**Hand-over note: visit to the sky-survey institute**

They are building their first space mission, a survey of the whole sky in the near infrared. They need an infrared space telescope on a ground-handling ring. There will be one flight unit in the year and no spare, so their small team must be able to correct it after tests.

**Optics**
- 200 mm aperture, f/3, no active cooler.
- 0.75 to 5.0 µm. The short-wave filters and the long-wave filters look at the same field together. Field at least 10 by 3 degrees.
- The optics' own blur, diffraction aside, stays inside one 18 µm pixel.
- The line of sight leans 8 degrees sideways from vertical, fixed by the spacecraft's shields.
- No direct light from sources 55 degrees or more off the line of sight.

**They supply**
- Six 2048 x 2048 arrays, 40 mm square, in molybdenum packages, and six filters, 40 x 45 x 1 mm. Three cover up to 2.42 µm and run at 80 K. Three cover the rest and run at 55 K.
- Radiator straps, warm electronics and 28 V, from the spacecraft.

**Launch and orbit**
- 15 g in any direction.
- The aperture stays shut until orbit, then opens once. Either of two separate circuits must be able to command it.

**Size and handling**
- Inside a 1.6 m circle, 2.0 m high, 230 kg at most, ring included.
- Their work stand takes a hexagonal ring 1,200 mm across flats, with two M10 threads under each side, 440 mm apart and 28 mm in from the flat. The spacecraft builder will copy our landing points from the ring.
- Harnesses end at the ring in MIL-DTL-38999 connectors. No plug may fit another circuit.
- Mirror alignment can be corrected after a vibration or cold test without taking the mirrors out.
- The detectors' backs are guarded during ground work.

**Design reasoning**

## What the sky, the cold and the rocket ask

Focal length is 200 x 3 = 600 mm. Three arrays in a row at 41 mm pitch span 82 + 36.9 = 118.9 mm, which sees 11.3 degrees. One array's 36.9 mm sees 3.5 degrees.

At f/3, a focus error of 54 µm spreads a star over one 18 µm pixel. Cooling shrinks aluminium by about 0.4%, so mirrors, housing and focal plane box are all of one alloy and shrink in proportion.

About 105 kg stands on the supports. At 15 g that is 105 x 147 = 15.4 kN. I size the worst strut for 13 kN.

One square metre at 80 K radiates only 2.3 W, so heat from the warm ring is the enemy.

## Five choices that set the layout

| Choice | Taken | Rejected | Why it loses |
|---|---|---|---|
| Optics | Three off-axis mirrors | Centred pair | A hole as wide as the 119 mm detector row costs (119/200)² = 35% of the aperture |
| Bands | Dichroic at 2.42 µm, two rows of three arrays | Six arrays in one row | 242 mm needs a 23 degree field, and short and long waves see different sky |
| Support | Six struts in three pairs | Closed skirt | It hides the floors through which the mirrors are adjusted |
| Housing | Bolted, ribbed walls | One block | 600 x 820 x 524 mm is a 700 kg billet with pockets half a metre deep |
| Opening | Cover thrown off | Hinged lid | The open lid stands beside the mouth and scatters light in, and its hinge must turn cold |

## Struts: stiff at launch, loose in the cold

Six 66 x 3 mm laminate tubes have 3,560 mm² of section. With 0.3 W/m K, 210 K across them and the shortest length of 0.41 m for all, they leak 0.55 W. The same tubes in aluminium would leak over 200 W.

The farthest strut top is 548 mm from the housing's axis, so it moves in by about 2.2 mm. I allow 2.5 mm. Each titanium end fitting has a waist 15 mm across and 54 mm long. Bending it that far takes about 35 N m, or 35,000/331 = 106 MPa. At launch, 13 kN over 177 mm² is 74 MPa. With the housing's sway I estimate 180 MPa, and 230 MPa in the fillets, against a yield of 275 MPa. A guard sleeve round each waist stops a loose strut from being bent too far in handling.

## Mirrors that can be shimmed from outside

The primary is 370 x 280 mm and the tertiary 374 x 286 mm. Each stands on three feet of its own metal, on necks 7 mm across and 6 mm long. A 0.1 mm shim change tilts a mirror by 0.1/156 rad. That bends a neck with about 0.9 N m, so the neck gives and the face is spared most of it.

The shims are flanged and go in through the floor from outside, one at a time. The secondary hangs through the roof on three necked tabs, with shims under them.

Two dowels hold each large mirror sideways. Plain 5 mm pins would fix it there for good, so these have an 8 mm shank in the floor, a 5 mm tip in the mirror and an M4 thread by which they are drawn from outside. Dowels with the tip turned off centre then hold the mirror in its new place. The M6 mirror screws stand in 6.6 mm holes, which leaves 0.3 mm either way, the first alignment included. The secondary stays put, since shifting the other two does as much.

The housing walls are 20 mm plate, pocketed to a 3 mm skin with 4 mm ribs. The cross walls join only through the two side walls, so 78 M6 screws carry load round the corners. I estimate 12.5 kN in the worst, preload included, against a yield of 16.6 kN in A286 steel cold-worked to 827 MPa. The parts list must still name that grade, since plain aged A286 yields at about 12 kN. Ordinary stainless screws must not replace them.

## The hood and its cover

The hood's limit is set by a ray from one edge of the aperture to the opposite rim. (349 + 235)/582 gives 45 degrees, and about 46 on the diagonal. Six black vanes shade the wall.

The hood is a 1 mm rolled skin with a 3 mm rib cage bonded on, in two halves. That avoids milling down a flared shell 572 mm deep.

The cover is held by two M6 bolts, 924 mm apart, each in a bought release unit with two initiators. Each of the cover's arms sits on a PTFE-coated 45 degree steel cone, which takes shear and cannot wedge.

- **Bolt:** a spring lifts it 26 mm, with 24 N falling to 6 N. It has only its own small mass to move.
- **Cover:** two plungers push 15 mm, each with 72 N falling to 15 N. That is 2 x 0.65 J, or 0.6 m/s for about 7 kg.

In an upright ground test the cover weighs 69 N and the plungers end at 30 N together, so its weight must be carried.

## Two focal planes at two temperatures

Each row of arrays sits on a titanium plate, since titanium shrinks much more like the arrays' molybdenum than aluminium does. A milled laminate truss holds it off the base, a copper finger leads heat to the strap, and a 28 V heater trims the temperature. A 1.5 mm shim under each base is ground to set that plane's focus alone.

## Materials and processes for a single telescope

No mould or die pays for one unit, so nearly everything is cut from stock.

| Pieces | Material | Process and what it asks |
|---|---|---|
| Ring, walls, brackets, collar, box, cover | Aluminium 6061-T6 | Milled; inside corners to suit the cutter |
| Mirrors | Aluminium 6061-T6 | Milled, plated, polished to a measured figure, gilded |
| Hood skin, ribs, vanes, shades | Aluminium 5052-H32 | Laser-cut, rolled or bent |
| Feet, strut ends, array plates, filter holders | Titanium grade 2 | Milled or turned |
| Strut tubes, isolators | Phenolic laminate | Sawn tube; milled slab |
| Arm cones, plungers, mirror dowels | Stainless steel 304 | Turned |
| Coil springs, spring leaves | Spring steel 301 | Coiled; laser-cut |
| Cold fingers | Copper | Turned |
| Detector circuit boards | FR4 | Etched, drilled and routed |
| Glass cushions; blankets, boots | PET; cloth | Cut flat |

Bought: dichroic, release units, connectors, thermometers, heaters, switches and standard fasteners.

## Leads

Four MIL-DTL-38999 connectors sit on the back of the ring. Shell size, insert and key position keep each plug there to its own circuit. Like plugs at the two focal planes, or at the two release units, could be swapped, and marking alone does not stop that. Each focal plane's harness ends in three plugs side by side. On the short-wave plane the middle plug and its socket are turned over, so neither harness end goes into the other plane, either way round. The two planes' circuit boards differ only in the drilling and tracks for that socket. The three in-line plugs of the release leads each have their own key. Two detector harnesses, a firing trunk and a thermometer trunk run up the right rear strut, tied at four places. An earth lead bridges the insulating struts.

## Building and correcting it

1. Build the ring, then the feet and struts.
2. Screw the walls and brackets together, and clean the cavity.
3. Put in the two floors with their mirrors and dowel the floors, then fit the secondary. Align, then dowel the mirrors.
4. Lower the housing onto the struts. Add the focal plane box, collar and hood.
5. Centre the cover on the rim, seat both arms in their cups, and only then shim and pin the arms to the cover.

For later corrections the blankets under the floors are peeled off and the floor shims changed from below. To shift a large mirror sideways, its dowels are drawn there too, its screws eased and offset dowels put in. The secondary's shims are reached from above.

## Check against the brief

The model that follows does not yet have the second firing circuit's wiring or keyed flex plugs, and that holds up its release to the workshop.

| Target | Verdict |
|---|---|
| 200 mm, f/3, no cooler | Met: 600/200 = 3, and heat leaves through copper fingers |
| Short and long waves together, 10 x 3 degrees | Met: 11.3 x 3.5, with gaps of 0.4 degrees between the arrays. The six filters join up from 0.75 to 5.00 µm |
| Blur inside 18 µm | To be tested: estimated 2 to 7 µm rms radius. Diffraction at 5 µm adds a core about 15 µm wide |
| 8 degree lean | Met: drawn at 8 degrees sideways |
| No direct light from 55 degrees | Met: about 46 |
| 80 K and 55 K | To be tested with the real straps. The harnesses' heat has to be worked out first and added to the struts' 0.55 W |
| 15 g | To be tested: strut fillets have the least margin, 230 of 275 MPa |
| Opens once, either circuit | Missed: the two circuits share one plug and trunk. The second needs its own keyed connector, trunk and leads to both release units, which let in a little more heat. The connector's place on the ring, and a way up a strut and both seams clear of the first circuit's leads, have to be worked out. To be tested: either initiator frees a unit, but both units must let go. Staying shut at 15 g asks for a preload of at least 7 x 147/2 + 72 = 590 N in each bolt, to be checked against the unit's rating |
| 1.6 m circle, 2.0 m high | Met: 1.45 m over the connector brackets, 1.79 m |
| 230 kg | To be weighed: estimated 190 kg |
| Stand threads | Met: two M10 a side, 440 mm apart, 28 mm in, on 1,200 mm across flats |
| Landing points to copy | Met: six M8 bolts and two 8 mm pins at each of three feet |
| No wrong plug | Met at the ring, at the focal planes' harness ends and at the release units. Missed inside each focal plane: its three flex plugs are alike. Each needs its own key, at the arrays too, which the institute must be asked for |
| Alignment with mirrors in place | Met, blankets off: height and tilt by shims, sideways by offset dowels within 0.3 mm |
| Detector backs guarded | Met: a removable red cover on each |

Trade-offs, and what they leave open:
- The cover becomes debris. The institute must still clear that with its authority before the workshop starts.
- Laminate and titanium behind the arrays do not shrink as the box does, so the focus shims are ground after a cold test.
- Titanium conducts heat poorly, so the arrays farthest from the finger run warmer. By how much has to be worked out against the 80 K and 55 K.
- The laminate's outgassing and cold strength need a test.

design.py (build123d, millimetres) builds the pieces and their assembly, and ends with product, the parts list, where each made piece names the folder of its shop programs. Part 1 of 5:

FILE: design.py
"""A passively cooled 200 mm f/3 infrared survey telescope, on six struts over its handling ring."""

import math
from collections import namedtuple
from functools import cache

from build123d import *


# ---------------------------------------------------------------- sizes
# Ring
RING_FLATS, BEAM_H, BEAM_T, BEAM_CORNER = 1200, 125, 50, 567
BEAM_POCKETS = [(0, 61, 336, 82, 42), (298, 66, 74, 68, 14), (286, 66, 50, 68, 45)]  # x (both ways), z, length, height, depth
BEAM_HOLES_X, BEAM_HOLES_Z = (190, 248), (34, 90)
CAP_T, CAP_W, CAP_GUSSET, CAP_GUSSET_W = 25, 28, 560, 240
CAP_SLOT, CAP_SLOT_H, CAP_SLOT_DEPTH = 42, 17, 14
CAP_SLOTS = {-1: (-150, -90, -30, 30, 90, 150), 1: (-30, 30)}
CAP_EDGE_HOLES = {-1: [(8, -274), (8, 274)], 1: [(8, -274), (8, 274), *[(5, x) for x in (-197, -132, -98, 98, 132, 197)]]}
CAP_SCREWS_AT = [(104, 578), (100, 612)]  # across the corner, from the ring's centre
GUIDE_PINS_X, GUIDE_PINS_R, GUIDE_PIN_PROUD = (-82, -31, 31, 82), 620, 24
RING_TOP = BEAM_H + CAP_T
TIE, TIE_R, TIE_RECESS, TIE_SCREWS_X = (160, 36, 14), 596, 15, (22, 60)
HANDLING_THREAD, HOIST_R, STAND_HOLES_AT = (10, 18), 662, (220, 28)  # for swivel hoist rings above and a work stand's bolts below

# Feet and struts. Seats are (x, y, z): lower ones from the floor, upper ones from the housing.
FOOT_T, FOOT_BOSS, FOOT_HEEL = 8, 44, 10
FOOT_OUTLINE = [(-88, 584), (88, 584), (88, 641), (24, 677), (-24, 677), (-88, 641)]
FOOT_BOLTS_AT = [(42, 657), (12, 594), (12, 661)]  # each comes out past the struts
FOOT_PINS_AT = (76, 598)
FOOT_CORNERS = {"left": -60, "right": 60, "rear": 180}
STRUTS = {
    "left front": ("left", (-512, -336, 175), (-231, -482, 129)),
    "left side": ("left", (-560, -270, 182), (-384, 308, 125)),
    "right front": ("right", (512, -336, 175), (261, -482, 132)),
    "right side": ("right", (560, -270, 182), (415, 310, 174)),
    "left rear": ("rear", (-42, 621, 176), (-338, 399, 136)),
    "right rear": ("rear", (42, 621, 176), (369, 396, 176)),
}
TUBE_D, TUBE_WALL, BOND = 66, 3, 0.1  # wall and bond line
NECK_D, NECK_LOWER, NECK_UPPER, COLLAR_T = 34, 38, 50, 5
PLUG_L, PLUG_BORE, PLUG_FLOOR, STUD_D, STUD_L, STRUT_THREAD_L = 45, 52, 12, 16, 19, 22
FITTING_END, FLEXURE_D, FLEXURE_L, FLEXURE_R, GUARD_SEAT = 29, 15, 54, 6.5, (52, 3)  # inside the necks and the tubes
End = namedtuple("End", "neck waist guard play")  # from the seat to the collar, the waist and the guard; and the guard's play round the fitting
LOWER_END, UPPER_END = End(NECK_LOWER, 16, 13, 0.3), End(NECK_UPPER, 28, 1, 0.6)
NECK_FLATS, VENT_D, VENT_AT = (27, 12), 3, 22  # across and length
SEAT_T, PILOT_D, PILOT_L = 12, 16, 4
STRUT_CAP_T, STRUT_CAP_PCR, STRUT_CAP_R = 5, 21, 7

# Housing: side view (y, z), up the front, over the roof and back along the floor
TILT, HOUSING_AT = 8, (-30, 0, 490)
PROFILE = [(-400, 0), (-400, 362), (-195, 486), (0, 524), (420, 524), (420, 170), (0, 0)]
HOUSING_W, WALL_T, SIDE_CHAMFER = 600, 20, 14
SKIN, RIB, POCKET_R, BORDER = 3, 4, 10, 26
WALL_W = HOUSING_W - 2 * WALL_T
RIBS_X = [64 * k for k in range(-3, 4)]
FRONT_RIBS_Z, FRONT_FIELD_Z = (76, 141, 205, 270), (14, 340)
SIDE_RIBS_Y, SIDE_RIBS_Z = [6 + 65 * k for k in range(-5, 6)], [470 - 65 * k for k in range(7)]
BULKHEAD_T, BULKHEAD_Z, BULKHEAD_WINDOW = 12, (28, 503), (250, 200, 470)
BULKHEAD_SCREWS_Z = (45, 120, 185, 230, 260, 330, 395, 455)
SHADE_W, SHADE_T, SHADE_FOOT, SHADE_L, SHADE_BEND, SHADE_ANGLE = 310, 1, 16, 60, 1.5, 45
SHADES_Z, SHADE_SCREWS_AT = (203, 478), [(-110, -9), (0, -9), (110, -9)]
LIFTING_HOLE, LIFTING_HOLE_Z = (8, 14), 485  # for a swivel hoist ring
SLOPE_PORT = (260, 54, 222)
WALL_SCREWS_AT = [(30, 88, 160, 258, 325), (26, 54, 82, 110, 138, 166, 194, 220), (40, 120, 170), (30, 90, 150, 210, 270, 330, 395),
                  (50, 105, 160, 215, 270, 320), (62, 185, 255, 330, 420), (35, 120, 200, 280, 355)]
WALL_DOWELS_AT, FLOOR_DOWELS_AT, PULL_THREAD = {1: (40, 207), 2: (75, 145)}, {5: (76, 370), 6: (75, 320)}, (4, 6)
FRONT_PINS_Z = (55, 182, 292)  # these pass the front struts' shear on to the side walls
PAD_T = 3
CENTRE_PAD = (72, 52, 238)
SIDE_PAD = [(109, 253), (153, 253), (153, 156), (135, 171), (109, 175)]
SIDE_PAD_SCREWS = [(119, 244), (143, 244), (119, 187), (143, 187)]
CORNER_PAD = [(203, 361), (274, 361), (274, 304), (253, 304), (253, 341), (203, 341)]
CORNER_PAD_SCREWS = [(213, 350), (238, 350), (263, 350), (263, 313)]
BUTTON_D, OVAL_BUTTON = 16, (24, 14)
SIDE_BUTTONS = [(1, 3), (1, 5), (1, 6), (2, 1), (2, 4), (6, 1), (7, 1), (8, 1), (9, 1), (8, 5)]  # at crossings of the ribs
SIDE_CLIPS, EDGE_CLIP_AT = [(0, 2), (0, 4), (0, 6), (3, 4), (4, 3), (6, 0), (6, 3), (6, 5), (7, 3), (8, 0), (9, 2), (10, 0)], (-380, 270)

# Brackets
BRACKET_T, CHANNEL_W, CHANNEL_L, GUSSET_T, SEAT_REACH, TOOL_R = 10, 78, 92, 7, 34, 11
FRONT_BRACKET = {side: [(156, 246), (232, 242), (295, 240), (341, 184), (339, 168), (294, 140), (280, toe), (190, 111), (156, 116)] for side, toe in ((-1, 103), (1, 92))}
FRONT_BOLTS_AT = {side: [(259, 229), (267, 203), (172, 222), (172, 129), (267, toe)] for side, toe in ((-1, 116), (1, 107))}
FRONT_PINS_AT, REAR_PINS_AT = [(200, 218), (222, 135)], [(300, 175), (392, 235)]  # these take the struts' shear
EAR_RIB, EAR_RIB_H, EAR_RIB_SLOPE = {-1: ((232, 168), (336, 178)), 1: ((245, 170), (336, 176))}, 40, 40
REAR_FLANGE = [(242, 150), (278, 80), (436, 80), (436, 200), (415, 304), (284, 304), (242, 262)]
REAR_ARM = {side: [(278, 56), (436, 56), (436, knee), (ridge, 262), (278, 262)] for side, knee, ridge in ((-1, 160, 345), (1, 195, 390))}
REAR_BOLTS_AT = [(258, 195), (258, 245), (305, 286), (384, 286)]
INNER_BOLTS_AT = {-1: [(356, 183), (385, 196)], 1: [(346, 206), (376, 220)]}  # down counterbores in the arms, next to the struts' seats
INNER_BOLT_SEAT, INNER_BOLT_BORE, ACCESS_D = 20, 22, 12
REAR_ARM_REACH, REAR_ARM_TIP = 31, {-1: 140, 1: 205}
Shell = namedtuple("Shell", "flange screw_pitch body thread nut spacing out bracket")  # MIL-DTL-38999 series III, and the bracket for a pair
SIZE_17, SIZE_25 = Shell(33.3, 26.97, 25, 30.2, 35.7, 44, 33, (116, 50, 58)), Shell(46, 38.1, 37, 41.3, 48, 54, 38, (124, 50, 68))
KEYINGS = {"N": (80, 142, 196, 293), "A": (135, 170, 200, 310), "B": (49, 169, 200, 244), "C": (66, 140, 200, 257)}  # its minor keys, from the master key
MASTER_KEY, MINOR_KEY, KEY_H = 3, 1.6, 0.8
Circuit = namedtuple("Circuit", "shell keying insert contacts grams")  # no plug fits another circuit's receptacle; what can be live has sockets
SENSING, FIRING = Circuit(SIZE_17, "N", "17-35", ("pins", "sockets"), 55), Circuit(SIZE_17, "A", "17-26", ("sockets", "pins"), 55)
SHORT_WAVE, LONG_WAVE = (Circuit(SIZE_25, keying, "25-187", ("sockets", "pins"), 110) for keying in "BC")
HARNESS_BRACKET_T, HARNESS_BRACKET_AT, HARNESS_SCREWS_DOWN = 5, (-122, 407), 34
RECEPTACLE_FLANGE_T, COUPLING_PITCH, COUPLING_Z, RECEPTACLE_ENDS = 2.5, 2.54, (8, 21), (-22, 52)
EARTH_ROUTE = [(80, -414, 563), (92, -436, 548), (104, -470, 505), (128, -515, 420), (188, -575, 280), (236, -585, 190), (254, -565, 100)]  # it ends on the ring, for the work stand's earth

# Optics: vertices (y, z) along the chief ray, and each face's sag in powers of x / 100 and y / 100
LINE_OF_SIGHT_Y, DICHROIC_AT, BACK_FOCUS = 200, (-312, 597), 124
RAY_LEAN, DECK_TILT, FOCUS_TILT = 12, 11, 20
GLASS_SHIFT = [(2, 3.95), (0, 0.45)]  # the dichroic and the filters move the long-wave and the short-wave focus aside and back
PRIMARY_AT, SECONDARY_AT, TERTIARY_Z = (LINE_OF_SIGHT_Y, 152), (-100, 470), 68
SAG_POWERS = [(2, 0), (0, 2), (2, 1), (0, 3), (4, 0), (2, 2), (0, 4), (4, 1), (2, 3), (0, 5), (6, 0), (4, 2), (2, 4), (0, 6)]
SAG = {  # a star's image is 2 to 7 um rms in radius over the whole field, on pixels of 18 um
    "primary": (2.33181, 2.03095, -0.01694, 0.00286, -0.00572, -0.00916, -0.00461, 0.00038, 0.00069, 0.0003, 0.00001, -0.00002, -0.00002, -0.00001),
    "secondary": (-9.29438, -7.3966, 0.09927, 0.22604, -0.1009, -0.18132, -0.06821, 0.00677, 0.01507, 0.00814, -0.00429, -0.00993, -0.00944, -0.00278),
    "tertiary": (6.55983, 6.29715, -0.04816, -0.03086, 0.03269, 0.06561, 0.03116, -0.00094, -0.00178, -0.00067, 0.00037, 0.00113, 0.00114, 0.00037),
}
MIRROR_SIZE = {"primary": (370, 280, 110), "secondary": (126, 134, 60), "tertiary": (374, 286, 110)}
MIRROR_POCKET_DEPTH, ISOGRID, ISOGRID_NODE, SHIM_T = 35, 90, (0, 94), 2
MIRROR_FOOT, MIRROR_NECK, MIRROR_MOAT_D = (16, 18), (7, 6), 54  # diameter and length
MIRROR_DOWEL_SHANK = 8  # in the floor; the tip in the mirror is thinner
SHIM_FLANGE, SHIM_SUNK, SHIM_PCR, SHIM_BOSS_D = (40, 4), 8, 15, 52
SECONDARY_PLATE, SECONDARY_BACK, SECONDARY_GRID = (230, 168, 6), (196, 144, 24), 48
SECONDARY_TABS, SECONDARY_DOWELS_AT = {-45: (103, -72), 45: (103, 72), 180: (-135, 0)}, [(-107, 0), (107, 0)]  # each tab by the way it points
TAB_W, TAB_NECK, TAB_SLOT, TAB_SLOT_IN, SECONDARY_SHIM_D, MIRROR_BOOT = 24, 4, (45, 8), 16, 16, (10, 0.2)

# Collar and baffle: outlines are (half width, half depth, corner radius)
DECK_OPENING, COLLAR_ROOT, COLLAR_H, COLLAR_WALL, FLANGE_T = (226, 144, 104), (272, 174, 130), 56, 5, 6
COLLAR_LIP, COLLAR_SPIGOT, COLLAR_SCREW_COUNT, COLLAR_SCREW_OUT = 4, 3, 24, 18
COLLAR_RIB = (21, 3, 6)  # between the screws in its throat: length, thickness, height
LUG_COUNT, LUG_W, LUG_OUT, LUG_FILLET = 28, 18, 8, 5.5
APERTURE, APERTURE_SCREW_COUNT, APERTURE_T = (235, 156, 120), 16, 1.5
ROOT_RING_T, RIM_T, SPIGOT_H = 8, 10, 6
RIM_W, RIM_LUG, SKIRT_GAP = 14, (112, 28), 1  # the spigot's width, and the lugs inside the skin
ROOT_SPIGOT_H, ROOT_SPIGOT_W, ROOT_SCREWS_Z, ROOT_SCREWS_Y = 12, 6, 7, 14
BAFFLE_ROOT, BAFFLE_H, FLARE_X, FLARE_Y = (311, 213, 169), 572, 5.25, 2
SKIN_T, CAGE_T, CAGE_BEND, CAGE_BOND = 1, 3, 4, 0.05
HOOPS_Z, HOOP_W, EDGE_BAND = (92, 184, 274, 359, 440, 516), 10, 6
STRINGER_X, STRINGER_W, WINDOW_R, LOBE_D, LOBES_Z = (143, 176), 13, 7, 22, (46, 229, 400, 545)
SEAM_W, SEAM_STRIP, SEAM_EAR, SEAM_Z = 15, 20, 30, (4, 482, 530)
SEAM_SCREWS_Z, SEAM_SCREW_OUT = [22 + 44 * k for k in range(11)], 9.5
SEAM_TAB = (38, 58)
BAND_W, SCORE = 26, 0.3  # a pair of fine lines runs round the skin at each lobe
SLOT_X, SLOT_L, SHORT_SLOT_L, SLOT_H, CORNER_SLOT_AT = 55, 36, 18, 4, 48  # in the hoops, for the vanes' tongues
VANE_W, VANE_T, VANE_PLAY, TONGUE_OUT, CORNER_TONGUE_W = 58, 1, 0.5, 3, 20
VANE_FLANGE_W, VANE_FLANGE_H, VANE_BEND, VANE_RELIEF = 80, 10, 1, 1.5

# Dust cover and its release: x from the line of sight, z from the housing's floor
COVER, COVER_Z, COVER_H, COVER_SKIRT, COVER_SKIN, COVER_WALL = (377, 246, 182), 1163, 55, 4, 2.5, 6
COVER_LAND, VENT_GAP, COVER_LEAD_IN = (40, 16), 1, 1.5
RELEASE_BRACKET, RELEASE_W = (369, 497, 1070, 1126), 44
RELEASE_X, PLUNGER_X, JAW, JAW_SCREWS_AT, EAR_HOLE = 462, 395, (33, 46), (380.5, (10, 36)), 8  # the ears' holes
RELEASE_HEAD, RELEASE_SHELF = (104, 382, 1158), (9, 426)  # the head's width, outer face and top; the shelf's thickness and where it runs out
RIM_SCREWS_Z, RIM_SCREWS_Y, RIM_PINS_Y, HEAD_SEAT = 555, 44, 32, 11  # up the seam and aside
ARM_W, ARM_H, ARM_SCREWS_Z = 40, 28, 1196
ARM_SHIM_T, ARM_PINS_AT = 1, (14, 1184)
ARM_OUTLINE = [(COVER[0] + ARM_SHIM_T, 1178), (COVER[0] + ARM_SHIM_T, 1214), (398, 1210), (440, 1154), (497, 1154), (497, 1127), (411, 1127), (411, 1178)]
ARM_SLOT, ARM_SLOT_AT, ARM_SLOT_ANGLE = (30, 7), (427, 1149), -53
CONE_D, CONE_TIP, CONE_BORE, CONE_SHANK, CONE_GRIP = 24, 15, 13, 10, 0.03
SWITCH, MAGNET, SWITCH_X = (14, 6, 4), (10, 5, 3), -24
POST_D, POST_H, POST_THREAD, POST_THREAD_L, POST_BORE, POST_END = 36, 92, 24, 10, 19, 4
UNIT_D, UNIT_H, UNIT_THREAD, UNIT_BARREL, COUPLER_D, COUPLER_L = 32, 22, 22, 40, 12, 14
KICK_HOUSING, PLUNGER_D, PLUNGER_NOSE, PLUNGER_HEAD, PLUNGER_TAIL, PLUNGER_STROKE = (18, 44, 50), 14, 8, 4, 10, 15
KICK_CHAMFER, KICK_SCREWS_AT = 3, (3, 15)
KICK_SPRING, BOLT_SPRING = (13.5, 1.6, 9, 25, 44), (16, 1.3, 11, 30, 64)  # outside, wire, coils, fitted, free
SPRING_SEAT, SLEEVE_D, SLEEVE_FLANGE, ARM_HOLE = 14, 12, (17, 2), 7.5
BOLT_STROKE = RELEASE_BRACKET[3] + CONE_SHANK - RELEASE_BRACKET[2] - UNIT_BARREL
COVER_THROW, RELEASE_HANDS = 400, ("right", "left")

# Focal plane box
BOX_W, CHEEK_T, PANEL_T, BOX_DECK_T, PORT_T = 330, 16, 12, 10, 10
BOX_FRONT, BOX_TOP_Z, BOX_LIP_Z, BOX_REAR, CHEEK_KNEE = -474, 610, 495, -206, (-404, 432)
BOX_FRAME, BOX_FRAME_T, SILL_AT, SILL_FOOT = (366, 2, 238), 8, 24, 20
FRONT_PANEL_FIELD, FRONT_PANEL_RIBS = (284, 16, 101), ((-72, 0, 72), (62,))
PANEL_TAB, PANEL_TAB_OFFSET, PANEL_TAB_AT = (28, 10), 7, (133, 8)
DECK_WINDOW = (192, 130)
TURRET_W, TURRET_FRONT, TURRET_REAR, TURRET_FLANGE, TURRET_TOP = 252, 38, 248, 8, 120
TURRET_ROOM, PORT_DEPTH = [(240, 34), (200, 76), (178, 116)], 96  # rear and height of each step inside
TURRET_GUSSETS_X, TURRET_RIBS_Y, TURRET_RIB_T, TURRET_RIB_H = (-62, 0, 62), (64, 116), 5, 90
SENSOR_PLATE, SENSOR_PLATE_AT = (44, 40), (94, 34)
GLASS, CELL, CELL_WINDOW, CUSHION_T = (198, 122, 5.5), (226, 148), (186, 114), 0.5
GLASS_WEDGE, GLASS_PLAY = 2.2 / 60, 0.6  # the wedge undoes the tilted plate's astigmatism; the cell closes by 0.4 when cold
RETAINER_T, RETAINER_BEND = 0.3, 0.2

# Focal planes: z from the focus, away from the light
DETECTOR, DETECTOR_T, DETECTOR_PITCH, DETECTOR_FOOT, DETECTOR_FOOT_D = 40, 5, 41, 2, 6
DETECTOR_FEET, DETECTOR_PIN = [(-14, -14), (14, -14), (0, 15)], (-15, 10)
FILTER, FILTER_T, FILTER_R, FILTER_GAP, FILTER_WINDOW = (40, 45), 1, 1.5, 0.3, (39, 42)
FILTER_PLAY, FILTER_PROUD = 0.1, 0.2
FILTER_CLIP, FILTER_CLIP_T, FILTER_CLIP_Y, FILTER_CLIP_TONGUE = (127, 4), 0.5, 25, (8, 21.3)  # the tongues' width, and where they end
HOLDER, HOLDER_HOLLOW, HOLDER_FACE = (144, 60), (131, 55), -4
HOLDER_EARS, HOLDER_PINS = [(-75, 0), (40, -33), (40, 33)], [(-69, -16), (69, 16)]
HOLDER_LUGS, HOLDER_LUG_W, HOLDER_LUG_HOLE = {(-81, 18): (0, 5), (81, 18): (0, -5), (0, -34): (0,)}, 8, 2.2  # for the assembly jig: each lug's tip, and its holes along x
MOSAIC, MOSAIC_Z, MOSAIC_T, MOSAIC_SCREWS_AT = (180, 76), 9, 8, (82, 27)
MOSAIC_WINDOW, MOSAIC_NOTCH = (25, 18), (14, 12, 4)
MOSAIC_SENSOR_AT, HEATER_AT, HEATER = (20.5, 10), (60, 10), (30, 10, 0.3)
COLD_FRAME, COLD_FRAME_T, TRUSS, TRUSS_WALL, TRUSS_SPIGOT, TRUSS_PITCH = (198, 86), 4, (192, 80), 2.5, 2.5, 30
TRUSS_LUG_T, TRUSS_LUG_X, TRUSS_SCREWS_AT = 4, 76, (82, 16)
PORT, PORT_Z, BASE, BASE_T, BASE_SCREWS_AT = (204, 92), 42, (244, 104), 8, (112, 40)
FOCUS_SHIM_T, BASE_DOWELS_AT = 1.5, (112, -22)
BOARD, BOARD_R, BOARD_T, BOARD_SCREWS_AT = (140, 60), 3, 1.6, (64, 24)
SOCKET_BODY, SOCKET_SHELL, SOCKET_SCREW_PITCH = (36.45, 8.92, 9), (26.7, 7.52, 5), 30.86  # MIL-DTL-83513, 51 ways, upright on a board
SOCKET_Y, SOCKET_WALL, SOCKET_RECESS, SOCKET_CUT_OUT, SOCKET_WELL = 16, 1.6, (122, 12), (26.9, 8), (128, 18)
SOCKET_TURNS = [(0, 0, 0), (0, 180, 0)]  # on the long-wave and the short-wave plane, so that neither harness end fits the other
MICRO_PLUG_FLANGE, MICRO_PLUG_H, JACKPOST_FLATS, JACKPOST_DEPTH = 2.6, 5.9, 3.18, 2.8  # MIL-DTL-83513: the plug behind its flange's face, and the socket's posts
WIRE_ROOM, BACKSHELL_LID, BACKSHELL_GAP = 5.1, 1, 0.5  # over the plugs, and under the red cover
BACKSHELL = (124, 14, MICRO_PLUG_H + WIRE_ROOM + BACKSHELL_LID)
NANO_PITCH, NANO_W, NANO_SOCKET_H, NANO_PLUG_H, NANO_NOSE = 0.635, 3.2, 5, 4.5, (1.6, 2.5)  # MIL-DTL-32139, one row
FLEX_WAYS, FLEX_Y, SENSOR_WAYS, SENSOR_SOCKET_AT = 51, -2, 9, (20.5, -22)
ARRAY_ROW, JACK_WAIST = 25, 1.1  # on a detector the 51 ways lie in two rows, in the shell of one row of 25
FLEX_T = 0.3
FLEX_LOOP = [(0, 16.3), (-2, 18.3), (-20, 18), (-22, 19.7), (-20, 21.3), (-8, 20.2), (6, 20.2), (20, 20.5), (25, 25), (20, 29.5), (13, 26), (6, 22.3), (-0.4, 22.2)]  # it is plugged in with the mosaic held aside
FINGER_D, FINGER_X, FINGER_END, FINGER_FLATS, FINGER_SOCKET, BOOT_D, BOOT_BORE = 12, 79, 57, (10, 3), (4, 8), 24, 11.6
RED_COVER, RED_COVER_WALL, RED_LUG_X, RED_LUG_Y, RED_LUG_T = (208, 72, 12), 2, 114, -44, 6
RED_LUG_HOLES, COVER_PIN_AT = (3.2, 15), (-32, -44)
HANDLE_SPAN, HANDLE_D, HANDLE_H, HANDLE_R = 117, 8, 40, 16

# Blanket: levels (z, half width, front, back, depth of the creases), and the creases across the front (x, share at each level)
BLANKET_T = 1
BLANKET_LEVELS = [(17, 300, -400, 46, 0), (0, 300, -400, 46, 0), (-24, 288, -400, 40, 9), (-50, 268, -389, 25, 12), (-62, 236, -360, 0, 20)]
CREASES = [(-246, 0, 0.6, 0.2), (-210, 0, 0.1, 0.7), (-176, 0.8, 0.3, 0.9), (-135, 0.2, 1, 0.3), (-92, 1, 0.4, 0.6), (-55, 0.3, 0.9, 1), (-20, 0, 0.2, 0.5),
           (20, 0, 0.8, 0.9), (52, 1, 0.1, 0.4), (88, 0.2, 1, 0.8), (122, 0.9, 0.3, 0.2), (158, 0.1, 0, 0), (186, 1, 0.8, 0.5), (212, 0, 0.3, 1), (250, 0, 0.9, 0.8)]
BLANKET_TAB, TAPES_X, TAPE = (-91, -30, 17, 95), (-228, 0, 231), (32, 30, 0.2)

# Fasteners: ISO 4762 head diameter and key size, ISO 273 clearance, coarse pitch
NO_0, NO_2 = 1.524, 2.184  # the connectors' inch threads, 0-80 UNF and 2-56 UNC, with heads to ASME B18.3
HEAD = {NO_0: (2.44, 1.27), NO_2: (3.56, 1.98), 2: (3.8, 1.5), 2.5: (4.5, 2), 3: (5.5, 2.5), 4: (7, 3), 5: (8.5, 4), 6: (10, 5), 8: (13, 6), 10: (16, 8)}
CLEARANCE = {NO_0: 1.7, NO_2: 2.4, 2: 2.4, 2.5: 2.9, 3: 3.4, 4: 4.5, 5: 5.5, 6: 6.6, 8: 9, 10: 11}
PITCH = {NO_0: 25.4 / 80, NO_2: 25.4 / 56, 2: 0.4, 2.5: 0.45, 3: 0.5, 4: 0.7, 5: 0.8, 6: 1, 8: 1.25, 10: 1.5}
RELIEFS = {16: (13.7, 3), 24: (22, 3)}  # undercuts of the threads of 1.5 pitch: root diameter and width
TIGHT, SLIP, LEAD_IN, SUNK_HEAD = -0.02, 0.03, 0.5, 6.72
CLIP_LOOP, PLUG, SPLICE, THERMOMETER = (0, 9, 4.2), (20, 8, 6), (30, 8, 5), (30, 10)
Saddle = namedtuple("Saddle", "side height bore")  # a bonded base and the tie through it
WIRE_SADDLE, LEAD_SADDLE, TRUNK_SADDLE, TIE_T = Saddle(6, 1, 2.4), Saddle(10, 2, 6.8), Saddle(16, 2, 12), 0.8
SADDLE_BED = 0.02  # a flat base is pressed to the curve of the skin
STRUT_TIE_W, STRUT_TIES_AT, SEAM_CLIPS_AT = 4.8, (110, 240, 370, 500), {1: (0, 2, 4, 6, 8, 10), -1: (0, 9, 10)}  # up the right rear strut, and by the seams' screws
TRUNK_LANES = {2: (-2, 2.7), 3: (2.2, 2.2), 4: (2.6, -2), 5: (-2.6, -2)}  # where the cable of each receptacle on the ring lies in the bundle

# ---------------------------------------------------------------- frames
UP, DOWN = (Align.CENTER, Align.CENTER, Align.MIN), (Align.CENTER, Align.CENTER, Align.MAX)
FAR = 2000
SIDES = (-1, 1)
HAND = {-1: "left", 1: "right"}
Screws = namedtuple("Screws", "d length grip places")  # each place: under the head, z out of the work
Dowels = namedtuple("Dowels", "d length places")  # each place: mid-length, z toward the slip fit


def sin(degrees):
    return math.sin(math.radians(degrees))


def cos(degrees):
    return math.cos(math.radians(degrees))


def tan(degrees):
    return math.tan(math.radians(degrees))


def heading(a, b):
    return math.degrees(math.atan2(b[1] - a[1], b[0] - a[0]))


def step(point, angle, length):
    return (point[0] + length * cos(angle), point[1] + length * sin(angle))


def grown(outline, by):
    return tuple(size + by for size in outline)


def corners(x, y):
    return [(i * x, j * y) for i in SIDES for j in SIDES]


def within(frame, place):
    return frame.inverse() * place


def along(point, axis, across=(1, 0, 0)):
    """A frame at the point, with z along the axis and x as near to `across` as it can be."""
    axis, across = Vector(axis).normalized(), Vector(across)
    return Plane(point, across - axis * across.dot(axis), axis).location


def z_of(place):
    return Plane(place).z_dir


def round_about(outline, count, start=0.5):
    """Places evenly spaced round an oblong, each with x pointing outward; the first lies `start` pitches from its long axis."""
    w, d, r = outline
    quarter, places = d - r + math.pi * r / 2 + w - r, []
    for k in range(count // 4 + (start == 0)):
        run = (k + start) * 4 * quarter / count - (d - r)
        angle = min(max(math.degrees(run / r), 0), 90)
        x, y = step((w - r - max(run - math.pi * r / 2, 0), d - r + min(run, 0)), angle, r)
        places += [Location((i * x, j * y, 0), (0, 0, j * (angle if i > 0 else 180 - angle))) for i, j in corners(1, 1)]
    return places


TELESCOPE = Location(HOUSING_AT, (0, TILT, 0))


def wall_frame(a, b):
    """On a wall's outer face: x across the telescope, y from a to b, z outward."""
    return TELESCOPE * Location((0, *a), (heading(a, b), 0, 0))


EDGES = list(zip(PROFILE, PROFILE[1:] + PROFILE[:1]))
WALLS = [wall_frame(a, b) for a, b in EDGES]
WALL_L = [math.dist(a, b) for a, b in EDGES]
FRONT, SLOPE, ROOF, DECK, REAR, REAR_FLOOR, FRONT_FLOOR = range(7)
SIDE_WALL = {s: TELESCOPE * Plane.YZ.offset(s * HOUSING_W / 2).location for s in SIDES}
BULKHEAD = wall_frame((0, 0), (0, 1))
SHADES = [BULKHEAD * Pos(0, SHADES_Z[0]), BULKHEAD * Location((0, SHADES_Z[1], -BULKHEAD_T), (180, 0, 0))]
ROOF_RIBS_Y = (WALL_L[ROOF] / 3 + 2, 2 * WALL_L[ROOF] / 3 - 2)

BEAMS = [Rot(0, 0, 30 + 60 * k) * Pos(0, -RING_FLATS / 2) for k in range(6)]
RING_SIDE = RING_FLATS * tan(30)
TIES = [Rot(0, 0, 60 * k) * Pos(0, TIE_R, TIE_RECESS) for k in range(6)]
CAPS = [Location((0, 0, BEAM_H), (0, 0, 120 * k)) for k in range(3)]
FEET = {foot: Location((0, 0, RING_TOP), (0, 0, turn + 180)) for foot, turn in FOOT_CORNERS.items()}
STRUT_ENDS = {name: (Vector(low), (TELESCOPE * Pos(high)).position) for name, (_, low, high) in STRUTS.items()}
LOWER_SEAT = {name: along(low, high - low, (0, 0, 1)) for name, (low, high) in STRUT_ENDS.items()}
UPPER_SEAT = {name: along(high, high - low, -z_of(WALLS[FRONT])) for name, (low, high) in STRUT_ENDS.items()}
TUBE_L = {name: (high - low).length - NECK_LOWER - NECK_UPPER - 2 * COLLAR_T for name, (low, high) in STRUT_ENDS.items()}
PLUG_D = TUBE_D - 2 * TUBE_WALL - 2 * BOND

TERTIARY_AT = (DICHROIC_AT[0] + (DICHROIC_AT[1] - TERTIARY_Z) * tan(RAY_LEAN), TERTIARY_Z)
CHIEF_RAY = [(LINE_OF_SIGHT_Y, FAR), PRIMARY_AT, SECONDARY_AT, TERTIARY_AT, DICHROIC_AT]


def vertex_frame(k):
    """At a mirror's vertex, with z halving the angle between the ray that comes and the ray that leaves."""
    before, here, after = (Vector(0, *p) for p in CHIEF_RAY[k - 1:k + 2])
    return TELESCOPE * along(here, (before - here).normalized() + (after - here).normalized())


VERTEX = {"primary": vertex_frame(1), "secondary": vertex_frame(2), "tertiary": vertex_frame(3)}
MIRROR_WALL = {"primary": REAR_FLOOR, "secondary": ROOF, "tertiary": FRONT_FLOOR}
MIRROR_Y = {name: within(WALLS[wall], VERTEX[name]).position.Y - 4 for name, wall in MIRROR_WALL.items()}
MIRROR = {name: WALLS[wall] * (Pos(0, MIRROR_Y[name], SHIM_T) if wall == ROOF else Location((0, MIRROR_Y[name], -WALL_T - SHIM_T), (180, 0, 0)))
          for name, wall in MIRROR_WALL.items()}
MIRROR_PADS = [ISOGRID_NODE, *[step(ISOGRID_NODE, a, 2 * ISOGRID) for a in (-60, -120)]]
MIRROR_PINS = [(s * 1.5 * ISOGRID, ISOGRID_NODE[1] - ISOGRID * sin(60)) for s in SIDES]
SHIM_L = WALL_T + SHIM_T - SHIM_SUNK
SHIM_HOLES = [step((0, 0), a, SHIM_PCR) for a in (90, 210, 330)]

SIGHT = TELESCOPE * Pos(0, LINE_OF_SIGHT_Y)
COLLAR = SIGHT * Pos(Z=PROFILE[DECK][1])
COLLAR_TOP = grown(COLLAR_ROOT, COLLAR_H - FLANGE_T)
ROOT_RING = COLLAR * Pos(Z=COLLAR_H)
BAFFLE = ROOT_RING * Pos(Z=ROOT_RING_T)
BAFFLE_Z = PROFILE[DECK][1] + COLLAR_H + ROOT_RING_T
CAGE_IN = SKIN_T + CAGE_BOND
HALVES = [Rot(0, 0, 0), Rot(0, 0, 180)]


def baffle_at(z, out=0):
    """The baffle's outline at a height, `out` from the inside of its skin."""
    w, d, r = BAFFLE_ROOT
    return (w + z * tan(FLARE_X) + out / cos(FLARE_X), d + z * tan(FLARE_Y) + out / cos(FLARE_Y), r + out)


def on_baffle(z, out, angle=None):
    """On the baffle's front, or `angle` round its right corner (its left, if negative): x across, y up the flare, z outward."""
    if angle is None:
        return BAFFLE * Location((0, -baffle_at(z)[1], z), (90 + FLARE_Y, 0, 0)) * Pos(Z=out)
    z += BAFFLE_ROOT[2] * (sin(abs(angle)) * sin(FLARE_X) + cos(angle) * sin(FLARE_Y))
    side, (w, d, r) = math.copysign(1, angle), baffle_at(z)
    corner = along((side * (w - r / cos(FLARE_X)), r / cos(FLARE_Y) - d, z), (side * tan(FLARE_X), -tan(FLARE_Y), 1))
    return BAFFLE * corner * Rot(0, 0, angle) * Rot(90, 0, 0) * Pos(Z=r + out)


def stringer_at(z):
    return STRINGER_X[0] + (STRINGER_X[1] - STRINGER_X[0]) * z / BAFFLE_H


SEAM = Location((baffle_at(0, CAGE_IN + CAGE_T)[0], 0, 0), (0, FLARE_X, 0))  # x off the cage, z up the seam
ARMS = [SIGHT * half for half in HALVES]
RELEASE = [arm * Pos(RELEASE_X, 0, RELEASE_BRACKET[2]) for arm in ARMS]
JAWS = [arm * Location((JAW_SCREWS_AT[0], -CAGE_T, RELEASE_BRACKET[2]), (90, 0, 0)) for arm in ARMS]
HEAD_SEATS = [BAFFLE * half * SEAM * Location((0, 0, RIM_SCREWS_Z), (0, 90, 0)) for half in HALVES]  # on the cage, z outward
ARM_SEATS = [arm * Location((COVER[0], 0, 0), (90, 90, 0)) for arm in ARMS]  # on the cover's end: x across, y up, z outward
KICK = [arm * Pos(PLUNGER_X, 0, RELEASE_BRACKET[3]) for arm in ARMS]
ARM_TOP = [arm * Pos(RELEASE_X, 0, RELEASE_BRACKET[3] + ARM_H) for arm in ARMS]
SWITCHES, MAGNETS = ([top * Location((SWITCH_X, s * width / 2, z - ARM_H), (-s * 90, 0, 0)) for top, s in zip(ARM_TOP, (1, -1))]
                     for width, z in ((RELEASE_W, -SWITCH[1] / 2), (ARM_W, MAGNET[1] / 2 + 1.5)))

SLOPE_ANGLE = heading(*EDGES[SLOPE])
BOX_BASE = WALLS[SLOPE] * Pos(Z=BOX_FRAME_T)
BOX_BASE_AT = step(PROFILE[SLOPE], SLOPE_ANGLE + 90, BOX_FRAME_T)
BOX_TOP = TELESCOPE * Location((0, BOX_FRONT, BOX_TOP_Z), (-DECK_TILT, 0, 0))
BOX_TOP_L = (BOX_REAR - BOX_FRONT) / cos(DECK_TILT)
BOX_REAR_TOP = step((BOX_FRONT, BOX_TOP_Z), -DECK_TILT, BOX_TOP_L)
BOX_REAR_FOOT = step(BOX_BASE_AT, SLOPE_ANGLE, (BOX_REAR - BOX_BASE_AT[0]) / cos(SLOPE_ANGLE))
SILL = step(BOX_BASE_AT, SLOPE_ANGLE, SILL_AT)
PANEL_W = BOX_W - 2 * CHEEK_T
FRONT_PANEL = wall_frame((BOX_FRONT, BOX_LIP_Z), (BOX_FRONT, BOX_TOP_Z))
REAR_PANEL = wall_frame(BOX_REAR_TOP, BOX_REAR_FOOT)
CHEEK = {s: TELESCOPE * Plane.YZ.offset(s * BOX_W / 2).location for s in SIDES}
DICHROIC = TELESCOPE * Location((0, *DICHROIC_AT), (-DECK_TILT, 0, 0))
_, CELL_Y, CELL_LEDGE = within(BOX_TOP, DICHROIC).position
CELL_FRAME = BOX_TOP * Pos(0, CELL_Y + 2)
GLASS_BACK = Location((0, 0, GLASS[2]), (-GLASS_WEDGE, 0, 0))
LOWER_TILT = FOCUS_TILT + 2 * DECK_TILT
LOWER_FOCUS = step(DICHROIC_AT, -90 - RAY_LEAN - 2 * DECK_TILT, BACK_FOCUS)
FOCAL_PLANES = [TELESCOPE * Location((0, *step(DICHROIC_AT, 90 + RAY_LEAN, BACK_FOCUS)), (FOCUS_TILT, 0, 0)) * Pos(0, *GLASS_SHIFT[0]),
                TELESCOPE * Location((0, *LOWER_FOCUS), (180 - LOWER_TILT, 0, 0)) * Rot(0, 0, 180) * Pos(0, *GLASS_SHIFT[1])]
PORT_PLATE = FOCAL_PLANES[1] * Pos(Z=PORT_Z)
SENSOR_SEAT = BOX_TOP * Location((SENSOR_PLATE_AT[0], TURRET_FRONT - 8, SENSOR_PLATE_AT[1]), (90, 0, 0))
ROW = [Pos(k * DETECTOR_PITCH, 0) for k in (-1, 0, 1)]
BASE_Z = PORT_Z + FOCUS_SHIM_T
COVER_SEAT = BASE_Z + BASE_T
MATED_Z = COVER_SEAT + RED_COVER[2] - RED_COVER_WALL - BACKSHELL_GAP - BACKSHELL[2]
SOCKET_Z = MATED_Z - SOCKET_SHELL[2]
BOARD_Z = SOCKET_Z - SOCKET_BODY[2]
FILTER_CLIP_Z = -FILTER_GAP - FILTER_PROUD
FILTER_CLIPS = [Rot(0, 0, turn) * Pos(0, FILTER_CLIP_Y, FILTER_CLIP_Z) for turn in (0, 180)]
FLEX_SOCKETS = [place * Location((0, FLEX_Y, BOARD_Z - BOARD_T), (180, 0, 0)) for place in ROW]
SENSOR_SOCKET = Location((*SENSOR_SOCKET_AT, BOARD_Z - BOARD_T), (180, 0, 0))
ARRAY_SOCKETS = [place * Pos(Z=DETECTOR_T) for place in ROW]
MOSAIC_SENSOR, HEATER_SEAT = (Location((*at, MOSAIC_Z + MOSAIC_T), (0, 0, -90)) for at in (MOSAIC_SENSOR_AT, HEATER_AT))
HARNESS_BRACKETS = [SIDE_WALL[1] * Pos(*HARNESS_BRACKET_AT),
                    *[BEAMS[k] * Location((s * sum(BEAM_HOLES_X) / 2, 0, BEAM_HOLES_Z[0] + HARNESS_SCREWS_DOWN), (90, 0, 0)) for k, s in ((2, 1), (3, -1))]]
SHELLS = [SIZE_17, SIZE_17, SIZE_25]
RECEPTACLES = [b * Location((s * shell.spacing / 2, 0, shell.out), (-90, 0, 0)) for b, shell in zip(HARNESS_BRACKETS, SHELLS) for s in SIDES]


# ---------------------------------------------------------------- fasteners
def spots(frame, points, z=0):
    return [frame * Pos(x, y, z) for x, y in points]


def endwise(frame, points, x):
    """Places that point out of both ends of a cross wall; points are (y, z) in its frame."""
    return [frame * Location((s * x, y, z), (0, s * 90, 0)) for s in SIDES for y, z in points]


def on_side(side, points, out=0):
    return [SIDE_WALL[side] * Location((y, z, side * out), (0, 90 - side * 90, 0)) for y, z in points]


def crossings(nodes):
    return [(SIDE_RIBS_Y[i], SIDE_RIBS_Z[j]) for i, j in nodes]


def nano_screw_pitch(ways):
    return (ways + 6.8) * NANO_PITCH


def nano_holes(sockets, ways):
    return [p for plane in FOCAL_PLANES for socket in sockets for p in spots(plane * socket, mirrored([(nano_screw_pitch(ways) / 2, 0)]))]


def facing(screws, way):
    return screws._replace(places=[p for p in screws.places if z_of(p).dot(way) > 0.9])


def each_plane(points, z, turn=0):
    return [plane * Location((x, y, z), (turn, 0, 0)) for plane in FOCAL_PLANES for x, y in points]


def first_half(screws):
    return screws._replace(places=screws.places[:len(screws.places) // 2])


def under(screws, by):
    return [place * Pos(Z=-by) for place in screws.places]


def mirrored(points):
    return [(s * x, y) for s in SIDES for x, y in points]


CAP_SCREWS = Screws(8, 30, CAP_T - 9, [p for k in range(6) for p in spots(Rot(0, 0, 60 * k), mirrored(CAP_SCREWS_AT), RING_TOP - 9)])
TIE_SCREWS = Screws(8, 20, TIE[2] - 9, [p * Rot(180, 0, 0) for tie in TIES for p in spots(tie, mirrored([(x, 0) for x in TIE_SCREWS_X]), 9 - TIE[2])])
FOOT_BOLTS = Screws(8, 45, FOOT_T + CAP_T, [p for foot in FEET.values() for p in spots(foot, mirrored(FOOT_BOLTS_AT), FOOT_T)])
FOOT_PIN_SUNK = 2
FOOT_PINS = Dowels(8, 20, [p for foot in FEET.values() for p in spots(foot, mirrored([FOOT_PINS_AT]), -FOOT_PIN_SUNK)])
GUIDE_PINS = Dowels(6, 40, [Pos(x, -GUIDE_PINS_R, RING_TOP + GUIDE_PIN_PROUD - 20) for x in GUIDE_PINS_X])
STRUT_CAP_HOLES = [step((0, 0), a, STRUT_CAP_PCR) for a in (60, 180, 300)]
STRUT_CAP_SCREWS = Screws(6, 16, STRUT_CAP_T, [p for seat in UPPER_SEAT.values() for p in spots(seat, STRUT_CAP_HOLES, SEAT_T + STRUT_CAP_T)])
STRUT_BOLTS = Screws(10, 35, STRUT_CAP_T + SEAT_T + PILOT_L, [seat * Pos(Z=SEAT_T + STRUT_CAP_T) for seat in UPPER_SEAT.values()])
WASHER_T = 2
BRACKET_BOLTS = Screws(10, 30, BRACKET_T + WASHER_T,
                       [p for s in SIDES for p in spots(WALLS[FRONT], [(s * x, z) for x, z in FRONT_BOLTS_AT[s]], BRACKET_T + WASHER_T)]
                       + [p for s in SIDES for p in on_side(s, REAR_BOLTS_AT, BRACKET_T + WASHER_T)])
INNER_BOLTS = Screws(10, 40, INNER_BOLT_SEAT + WASHER_T, [p for s in SIDES for p in on_side(s, INNER_BOLTS_AT[s], INNER_BOLT_SEAT + WASHER_T)])
WALL_SCREW_X = WALL_W / 2 + 8
WALL_SCREWS = Screws(6, 20, 8, [p for wall, at in zip(WALLS, WALL_SCREWS_AT) for p in endwise(wall, [(y, -WALL_T / 2) for y in at], WALL_SCREW_X)])
BULKHEAD_SCREWS = Screws(5, 25, 15, endwise(BULKHEAD, [(z, -BULKHEAD_T / 2) for z in BULKHEAD_SCREWS_Z], WALL_W / 2 + 15))
SHADE_SCREWS = Screws(3, 6, SHADE_T, [p for shade in SHADES for p in spots(shade, SHADE_SCREWS_AT, SHADE_T)])
WALL_DOWELS, FLOOR_DOWELS = (Dowels(d, length, [p for wall, at in walls.items() for p in endwise(WALLS[wall], [(y, -WALL_T / 2) for y in at], WALL_W / 2)])
                             for d, length, walls in ((5, 16, WALL_DOWELS_AT), (6, 20, FLOOR_DOWELS_AT)))
FLOOR_ACCESS = endwise(WALLS[REAR_FLOOR], [(at[REAR_FLOOR][0], -WALL_T / 2) for at in (WALL_SCREWS_AT, FLOOR_DOWELS_AT)], HOUSING_W / 2)
FRONT_PINS = Dowels(8, 16, endwise(WALLS[FRONT], [(z, -WALL_T / 2) for z in FRONT_PINS_Z], WALL_W / 2))
BRACKET_PIN_SUNK = 2
BRACKET_PINS = Dowels(8, 16, [p for s in SIDES for p in on_side(s, REAR_PINS_AT, -BRACKET_PIN_SUNK)] + spots(WALLS[FRONT], mirrored(FRONT_PINS_AT), -BRACKET_PIN_SUNK))
BIG_MIRRORS = ("primary", "tertiary")
MIRROR_SHIMS = [p * Rot(180, 0, 0) for m in BIG_MIRRORS for p in spots(MIRROR[m], MIRROR_PADS, -SHIM_L)]
MIRROR_SCREWS = Screws(6, 25, SHIM_L + 2, [seat * Pos(Z=2) for seat in MIRROR_SHIMS])
SHIM_SCREWS = Screws(4, 10, SHIM_FLANGE[1], [p for seat in MIRROR_SHIMS for p in spots(seat, SHIM_HOLES, SHIM_FLANGE[1])])
MIRROR_DOWELS = Dowels(5, 20, [p for m in BIG_MIRRORS for p in spots(MIRROR[m], MIRROR_PINS, -SHIM_T / 2)])
SECONDARY_SCREWS = Screws(5, 20, SECONDARY_PLATE[2] + SHIM_T, spots(MIRROR["secondary"], SECONDARY_TABS.values(), SECONDARY_PLATE[2]))
SECONDARY_DOWELS = Dowels(5, 16, spots(MIRROR["secondary"], SECONDARY_DOWELS_AT, -SHIM_T))
CENTRE_PAD_SCREWS = [(x, CENTRE_PAD[2] + z) for x, z in corners(CENTRE_PAD[0] / 2 - 8, CENTRE_PAD[1] / 2 - 8)]
PAD_SCREWS = Screws(3, 8, PAD_T, spots(WALLS[FRONT], CENTRE_PAD_SCREWS + mirrored(SIDE_PAD_SCREWS + CORNER_PAD_SCREWS), PAD_T))
BUTTON_SCREWS = Screws(3, 8, PAD_T, spots(WALLS[FRONT], mirrored([(RIBS_X[4], FRONT_RIBS_Z[2])]), PAD_T)
                       + spots(WALLS[ROOF], [(RIBS_X[6], 9), (RIBS_X[0], ROOF_RIBS_Y[1])], PAD_T)
                       + [p for s in SIDES for p in on_side(s, crossings(SIDE_BUTTONS), PAD_T)] + [FRONT_PANEL * Pos(0, 38, PAD_T)])
LAND_SCREWS = Screws(3, 20, PAD_T + PANEL_T, spots(FRONT_PANEL, mirrored([(FRONT_PANEL_RIBS[0][2], 18)]), PAD_T))  # they draw the port plate's land shut
OVAL_SCREWS = Screws(3, 8, PAD_T, [WALLS[FRONT] * Pos(0, FRONT_RIBS_Z[1], PAD_T), *[p * Rot(0, 0, 90) for p in spots(FRONT_PANEL, mirrored([(143, 39)]), PAD_T)]])
PANEL_TAB_SCREWS = Screws(3, 8, PAD_T, [p * Rot(0, 0, turn) for p, turn in zip(spots(FRONT_PANEL, mirrored([PANEL_TAB_AT]), PAD_T), (180, 0))])
FRONT_CLIPS = spots(WALLS[FRONT], [(x, FRONT_RIBS_Z[3]) for x in RIBS_X[::2]], 1)
SLOPE_CLIPS = spots(WALLS[SLOPE], mirrored([(266, 226)]) + mirrored([(240, 178)]), 1)
ROOF_CLIPS = spots(WALLS[ROOF], mirrored([(RIBS_X[6], ROOF_RIBS_Y[0]), (262, ROOF_RIBS_Y[1])]), 1)
CLIP_SCREWS = Screws(3, 8, 1, FRONT_CLIPS + SLOPE_CLIPS + ROOF_CLIPS + [p for s in SIDES for p in on_side(s, [EDGE_CLIP_AT, *crossings(SIDE_CLIPS)], 1)])

EARTH_SCREWS = Screws(4, 8, 1, [WALLS[FRONT] * Pos(RIBS_X[4], FRONT_RIBS_Z[0], 1), BEAMS[0] * Location((-56, -1, 10), (90, 0, 0))])
HARNESS_SCREWS = Screws(6, 16, HARNESS_BRACKET_T, [p for b in HARNESS_BRACKETS
                                                   for p in spots(b, mirrored([((BEAM_HOLES_X[1] - BEAM_HOLES_X[0]) / 2, -HARNESS_SCREWS_DOWN)]), HARNESS_BRACKET_T)])
RECEPTACLE_SCREWS = Screws(3, 8, RECEPTACLE_FLANGE_T, [p for k, place in enumerate(RECEPTACLES)
                                                       for p in spots(place, corners(*[SHELLS[k // 2].screw_pitch / 2] * 2), RECEPTACLE_FLANGE_T)])
COLLAR_SCREWS = Screws(5, 16, COLLAR_WALL, [COLLAR * p * Pos(Z=COLLAR_WALL) for p in round_about(grown(DECK_OPENING, COLLAR_SCREW_OUT), COLLAR_SCREW_COUNT)])
LUGS = round_about(grown(COLLAR_TOP, LUG_OUT), LUG_COUNT)
LUG_SCREWS = Screws(4, 14, ROOT_RING_T, [BAFFLE * p for p in LUGS])
APERTURE_SCREWS = Screws(3, 8, APERTURE_T, [BAFFLE * p * Pos(Z=APERTURE_T) for p in round_about(grown(BAFFLE_ROOT, -14), APERTURE_SCREW_COUNT)])
ROOT_SCREWS = Screws(4, 10, CAGE_IN + CAGE_T, [BAFFLE * half * p for half in HALVES for s in SIDES for p in (
    within(BAFFLE, on_baffle(ROOT_SCREWS_Z, CAGE_IN + CAGE_T)) * Pos(s * stringer_at(ROOT_SCREWS_Z), 0), SEAM * Location((0, s * ROOT_SCREWS_Y, ROOT_SCREWS_Z), (0, 90, 0)))])
SEAM_PLACES = [BAFFLE * half * SEAM * Location((SEAM_SCREW_OUT, 0, z), (s * 90, 0, 0)) for s, half in zip((1, -1), HALVES) for z in SEAM_SCREWS_Z]
SEAM_TAB_T, AT_TAB = 3, [len(SEAM_SCREWS_Z) + k for k in (1, 2)]
AT_CLIP = [*SEAM_CLIPS_AT[1], *[len(SEAM_SCREWS_Z) + k for k in SEAM_CLIPS_AT[-1]]]
SEAM_CLIPS = [SEAM_PLACES[k] * Location((0, 0, CAGE_T), (0, 0, -90)) for k in AT_CLIP]
SEAM_SCREWS = Screws(4, 12, 2 * CAGE_T, [p * Pos(Z=CAGE_T) for k, p in enumerate(SEAM_PLACES) if k not in AT_TAB + AT_CLIP])
TAB_SCREWS = Screws(4, 16, 2 * CAGE_T + SEAM_TAB_T, [SEAM_PLACES[k] * Pos(Z=CAGE_T + (k in AT_CLIP)) for k in AT_TAB + AT_CLIP])
SEAM_TAB_AT = BAFFLE * HALVES[1] * SEAM * Location((SEAM_SCREW_OUT, -CAGE_T, sum(SEAM_SCREWS_Z[1:3]) / 2), (90, 0, 0))
NUT_H = 4.2
SEAM_NUTS = [p * Pos(Z=-CAGE_T - SEAM_TAB_T * (k in AT_TAB)) * Rot(180, 0, 0) for k, p in enumerate(SEAM_PLACES)]
RELEASE_SCREWS = Screws(6, 30, 18, [p for jaw in JAWS for p in spots(jaw, [(0, z) for z in JAW_SCREWS_AT[1]], 18 - 2 * CAGE_T)])
RIM_SCREWS = Screws(5, 25, HEAD_SEAT + CAGE_T + CAGE_IN, [seat * Pos(0, s * RIM_SCREWS_Y, HEAD_SEAT) for seat in HEAD_SEATS for s in SIDES])
RIM_PINS = Dowels(5, 24, [seat * Pos(0, s * RIM_PINS_Y, -(CAGE_T + SKIN_T) / 2) for seat in HEAD_SEATS for s in SIDES])
KICK_SCREWS = Screws(4, 16, 8, [p for kick in KICK for p in spots(kick, [(KICK_SCREWS_AT[0], s * KICK_SCREWS_AT[1]) for s in SIDES], 8)])
ARM_SCREWS = Screws(5, 20, 10, [arm * Location((COVER[0] + 10, s * 10, ARM_SCREWS_Z), (0, 90, 0)) for arm in ARMS for s in SIDES])
ARM_PINS = Dowels(4, 16, [p for seat in ARM_SEATS for p in spots(seat, mirrored([ARM_PINS_AT]))])
HOLD_DOWN_BOLTS = Screws(6, 70, 62, [top * Pos(Z=BOLT_SPRING[3] + SLEEVE_FLANGE[1] - SPRING_SEAT) for top in ARM_TOP])
FRAME_SCREWS = Screws(4, 16, BOX_FRAME_T, spots(BOX_BASE, mirrored([(BOX_W / 2 + 9, y) for y in (30, 68, 106, 144, 182, 220)] + [(x, 16) for x in (28, 84, 140)])))
FOOTING_SCREWS = Screws(4, 12, 3.5, [p * Rot(180, 0, 0) for p in spots(BOX_BASE, mirrored([(BOX_W / 2 - CHEEK_T / 2, y) for y in (56, 125, 196)]), -3.5)])
BOX_DOWELS = Dowels(5, 24, spots(BOX_BASE, mirrored([(BOX_W / 2 - CHEEK_T / 2, 160)]), -BOX_FRAME_T / 2))  # they keep the focus
BOX_EDGE_SCREWS = {name: Screws(4, 25, CHEEK_T, endwise(frame, [(y, -thick / 2) for y in at], BOX_W / 2)) for name, frame, thick, at in (
    ("front", FRONT_PANEL, PANEL_T, (8, 107)), ("rear", REAR_PANEL, PANEL_T, (24, 56)), ("port", PORT_PLATE, PORT_T, (-45, 5, 55)),
    ("deck", BOX_TOP, BOX_DECK_T, (45, 105, 175, 230)))}
CHEEK_SCREWS = BOX_EDGE_SCREWS["front"]._replace(places=[p for screws in BOX_EDGE_SCREWS.values() for p in screws.places])
CHEEK_DOWEL_SUNK = 4  # dowels in the port plate, the dichroic deck, the turret and the plane bases keep the focus
CHEEK_DOWELS = Dowels(4, 24, [p for frame, thick, at in ((PORT_PLATE, PORT_T, (-20, 30)), (BOX_TOP, BOX_DECK_T, (75, 190)))
                              for p in endwise(frame, [(y, -thick / 2) for y in at], PANEL_W / 2 + CHEEK_DOWEL_SUNK)])
TURRET_DOWELS = Dowels(4, 16, spots(BOX_TOP, mirrored([(BOX_W / 2 - CHEEK_T / 2, 135)])))
PLANE_DOWEL_PROUD = 1.5
PLANE_DOWELS = Dowels(4, 16, each_plane(mirrored([BASE_DOWELS_AT]), PORT_Z + PLANE_DOWEL_PROUD))
TURRET_SCREWS = Screws(4, 16, TURRET_FLANGE, spots(BOX_TOP, mirrored(
    [(BOX_W / 2 - CHEEK_T / 2, y) for y in (22, 90, 150, 205, 255)] + [(x, y) for x in (31, 95) for y in (7.5, BOX_TOP_L - 6)]), TURRET_FLANGE))
CELL_SCREWS = Screws(4, 16, 8, spots(CELL_FRAME, corners(CELL[0] / 2 - 7, CELL[1] / 2 - 32), 8))
RETAINER_Z = CELL_LEDGE + GLASS[2] + CUSHION_T - RETAINER_BEND
RETAINER_SCREWS = Screws(3, 8, RETAINER_T, spots(CELL_FRAME, corners(CELL[0] / 2 - 7, 14) + corners(60, CELL[1] / 2 - 6.5), RETAINER_Z + RETAINER_T))
SENSOR_SCREWS = Screws(3, 8, PAD_T, spots(SENSOR_SEAT, [(-14, -12), (14, 12)], PAD_T))
DETECTOR_PADS = [(k * DETECTOR_PITCH + x, y) for k in (-1, 0, 1) for x, y in DETECTOR_FEET]
DETECTOR_SCREWS = Screws(2.5, 14, MOSAIC_T + SHIM_T, each_plane(DETECTOR_PADS, MOSAIC_Z + MOSAIC_T))
ALIGNMENT_PINS = Dowels(2.5, 10, each_plane([(k * DETECTOR_PITCH + DETECTOR_PIN[0], DETECTOR_PIN[1]) for k in (-1, 0, 1)] + HOLDER_PINS, MOSAIC_Z - 1.5, 180))
HOLDER_SCREWS = Screws(3, 16, 9.5, each_plane(HOLDER_EARS, MOSAIC_Z - 9.5, 180))
FILTER_CLIP_HOLES = [(k * DETECTOR_PITCH / 2, 0) for k in (-3, -1, 1, 3)]
FILTER_SCREWS = Screws(2, 4, FILTER_CLIP_T, [p for plane in FOCAL_PLANES for leaf in FILTER_CLIPS for p in spots(plane * leaf, FILTER_CLIP_HOLES, FILTER_CLIP_T)])
TRUSS_SCREWS = Screws(4, 10, TRUSS_LUG_T, each_plane(corners(*TRUSS_SCREWS_AT), BASE_Z - TRUSS_LUG_T, 180))
MOSAIC_SCREWS = Screws(3, 12, MOSAIC_T, each_plane(corners(*MOSAIC_SCREWS_AT), MOSAIC_Z, 180))
BOARD_SCREWS = Screws(2.5, 8, BOARD_T, each_plane(corners(*BOARD_SCREWS_AT), BOARD_Z - BOARD_T, 180))
JACKPOSTS_AT = [(k * DETECTOR_PITCH + s * SOCKET_SCREW_PITCH / 2, SOCKET_Y) for k in (-1, 0, 1) for s in SIDES]
SOCKET_SCREWS = Screws(NO_2, 4.76, SOCKET_WALL, each_plane(JACKPOSTS_AT, SOCKET_Z + SOCKET_WALL))
BACKSHELL_SCREWS = Screws(NO_2, 4.76, MICRO_PLUG_FLANGE, each_plane(JACKPOSTS_AT, MATED_Z + MICRO_PLUG_FLANGE))
JACK_SCREWS, SENSOR_JACKS, ARRAY_JACKS = (Screws(NO_0, 6.35, NANO_PLUG_H, [p * Pos(Z=NANO_SOCKET_H + NANO_PLUG_H) for p in nano_holes(sockets, ways)])
                                          for sockets, ways in ((FLEX_SOCKETS, FLEX_WAYS), ([SENSOR_SOCKET], SENSOR_WAYS), (ARRAY_SOCKETS, ARRAY_ROW)))
NANO_SCREWS = Screws(NO_0, 3.97, BOARD_T, [p * Location((0, 0, -BOARD_T), (180, 0, 0)) for p in nano_holes(FLEX_SOCKETS, FLEX_WAYS)])
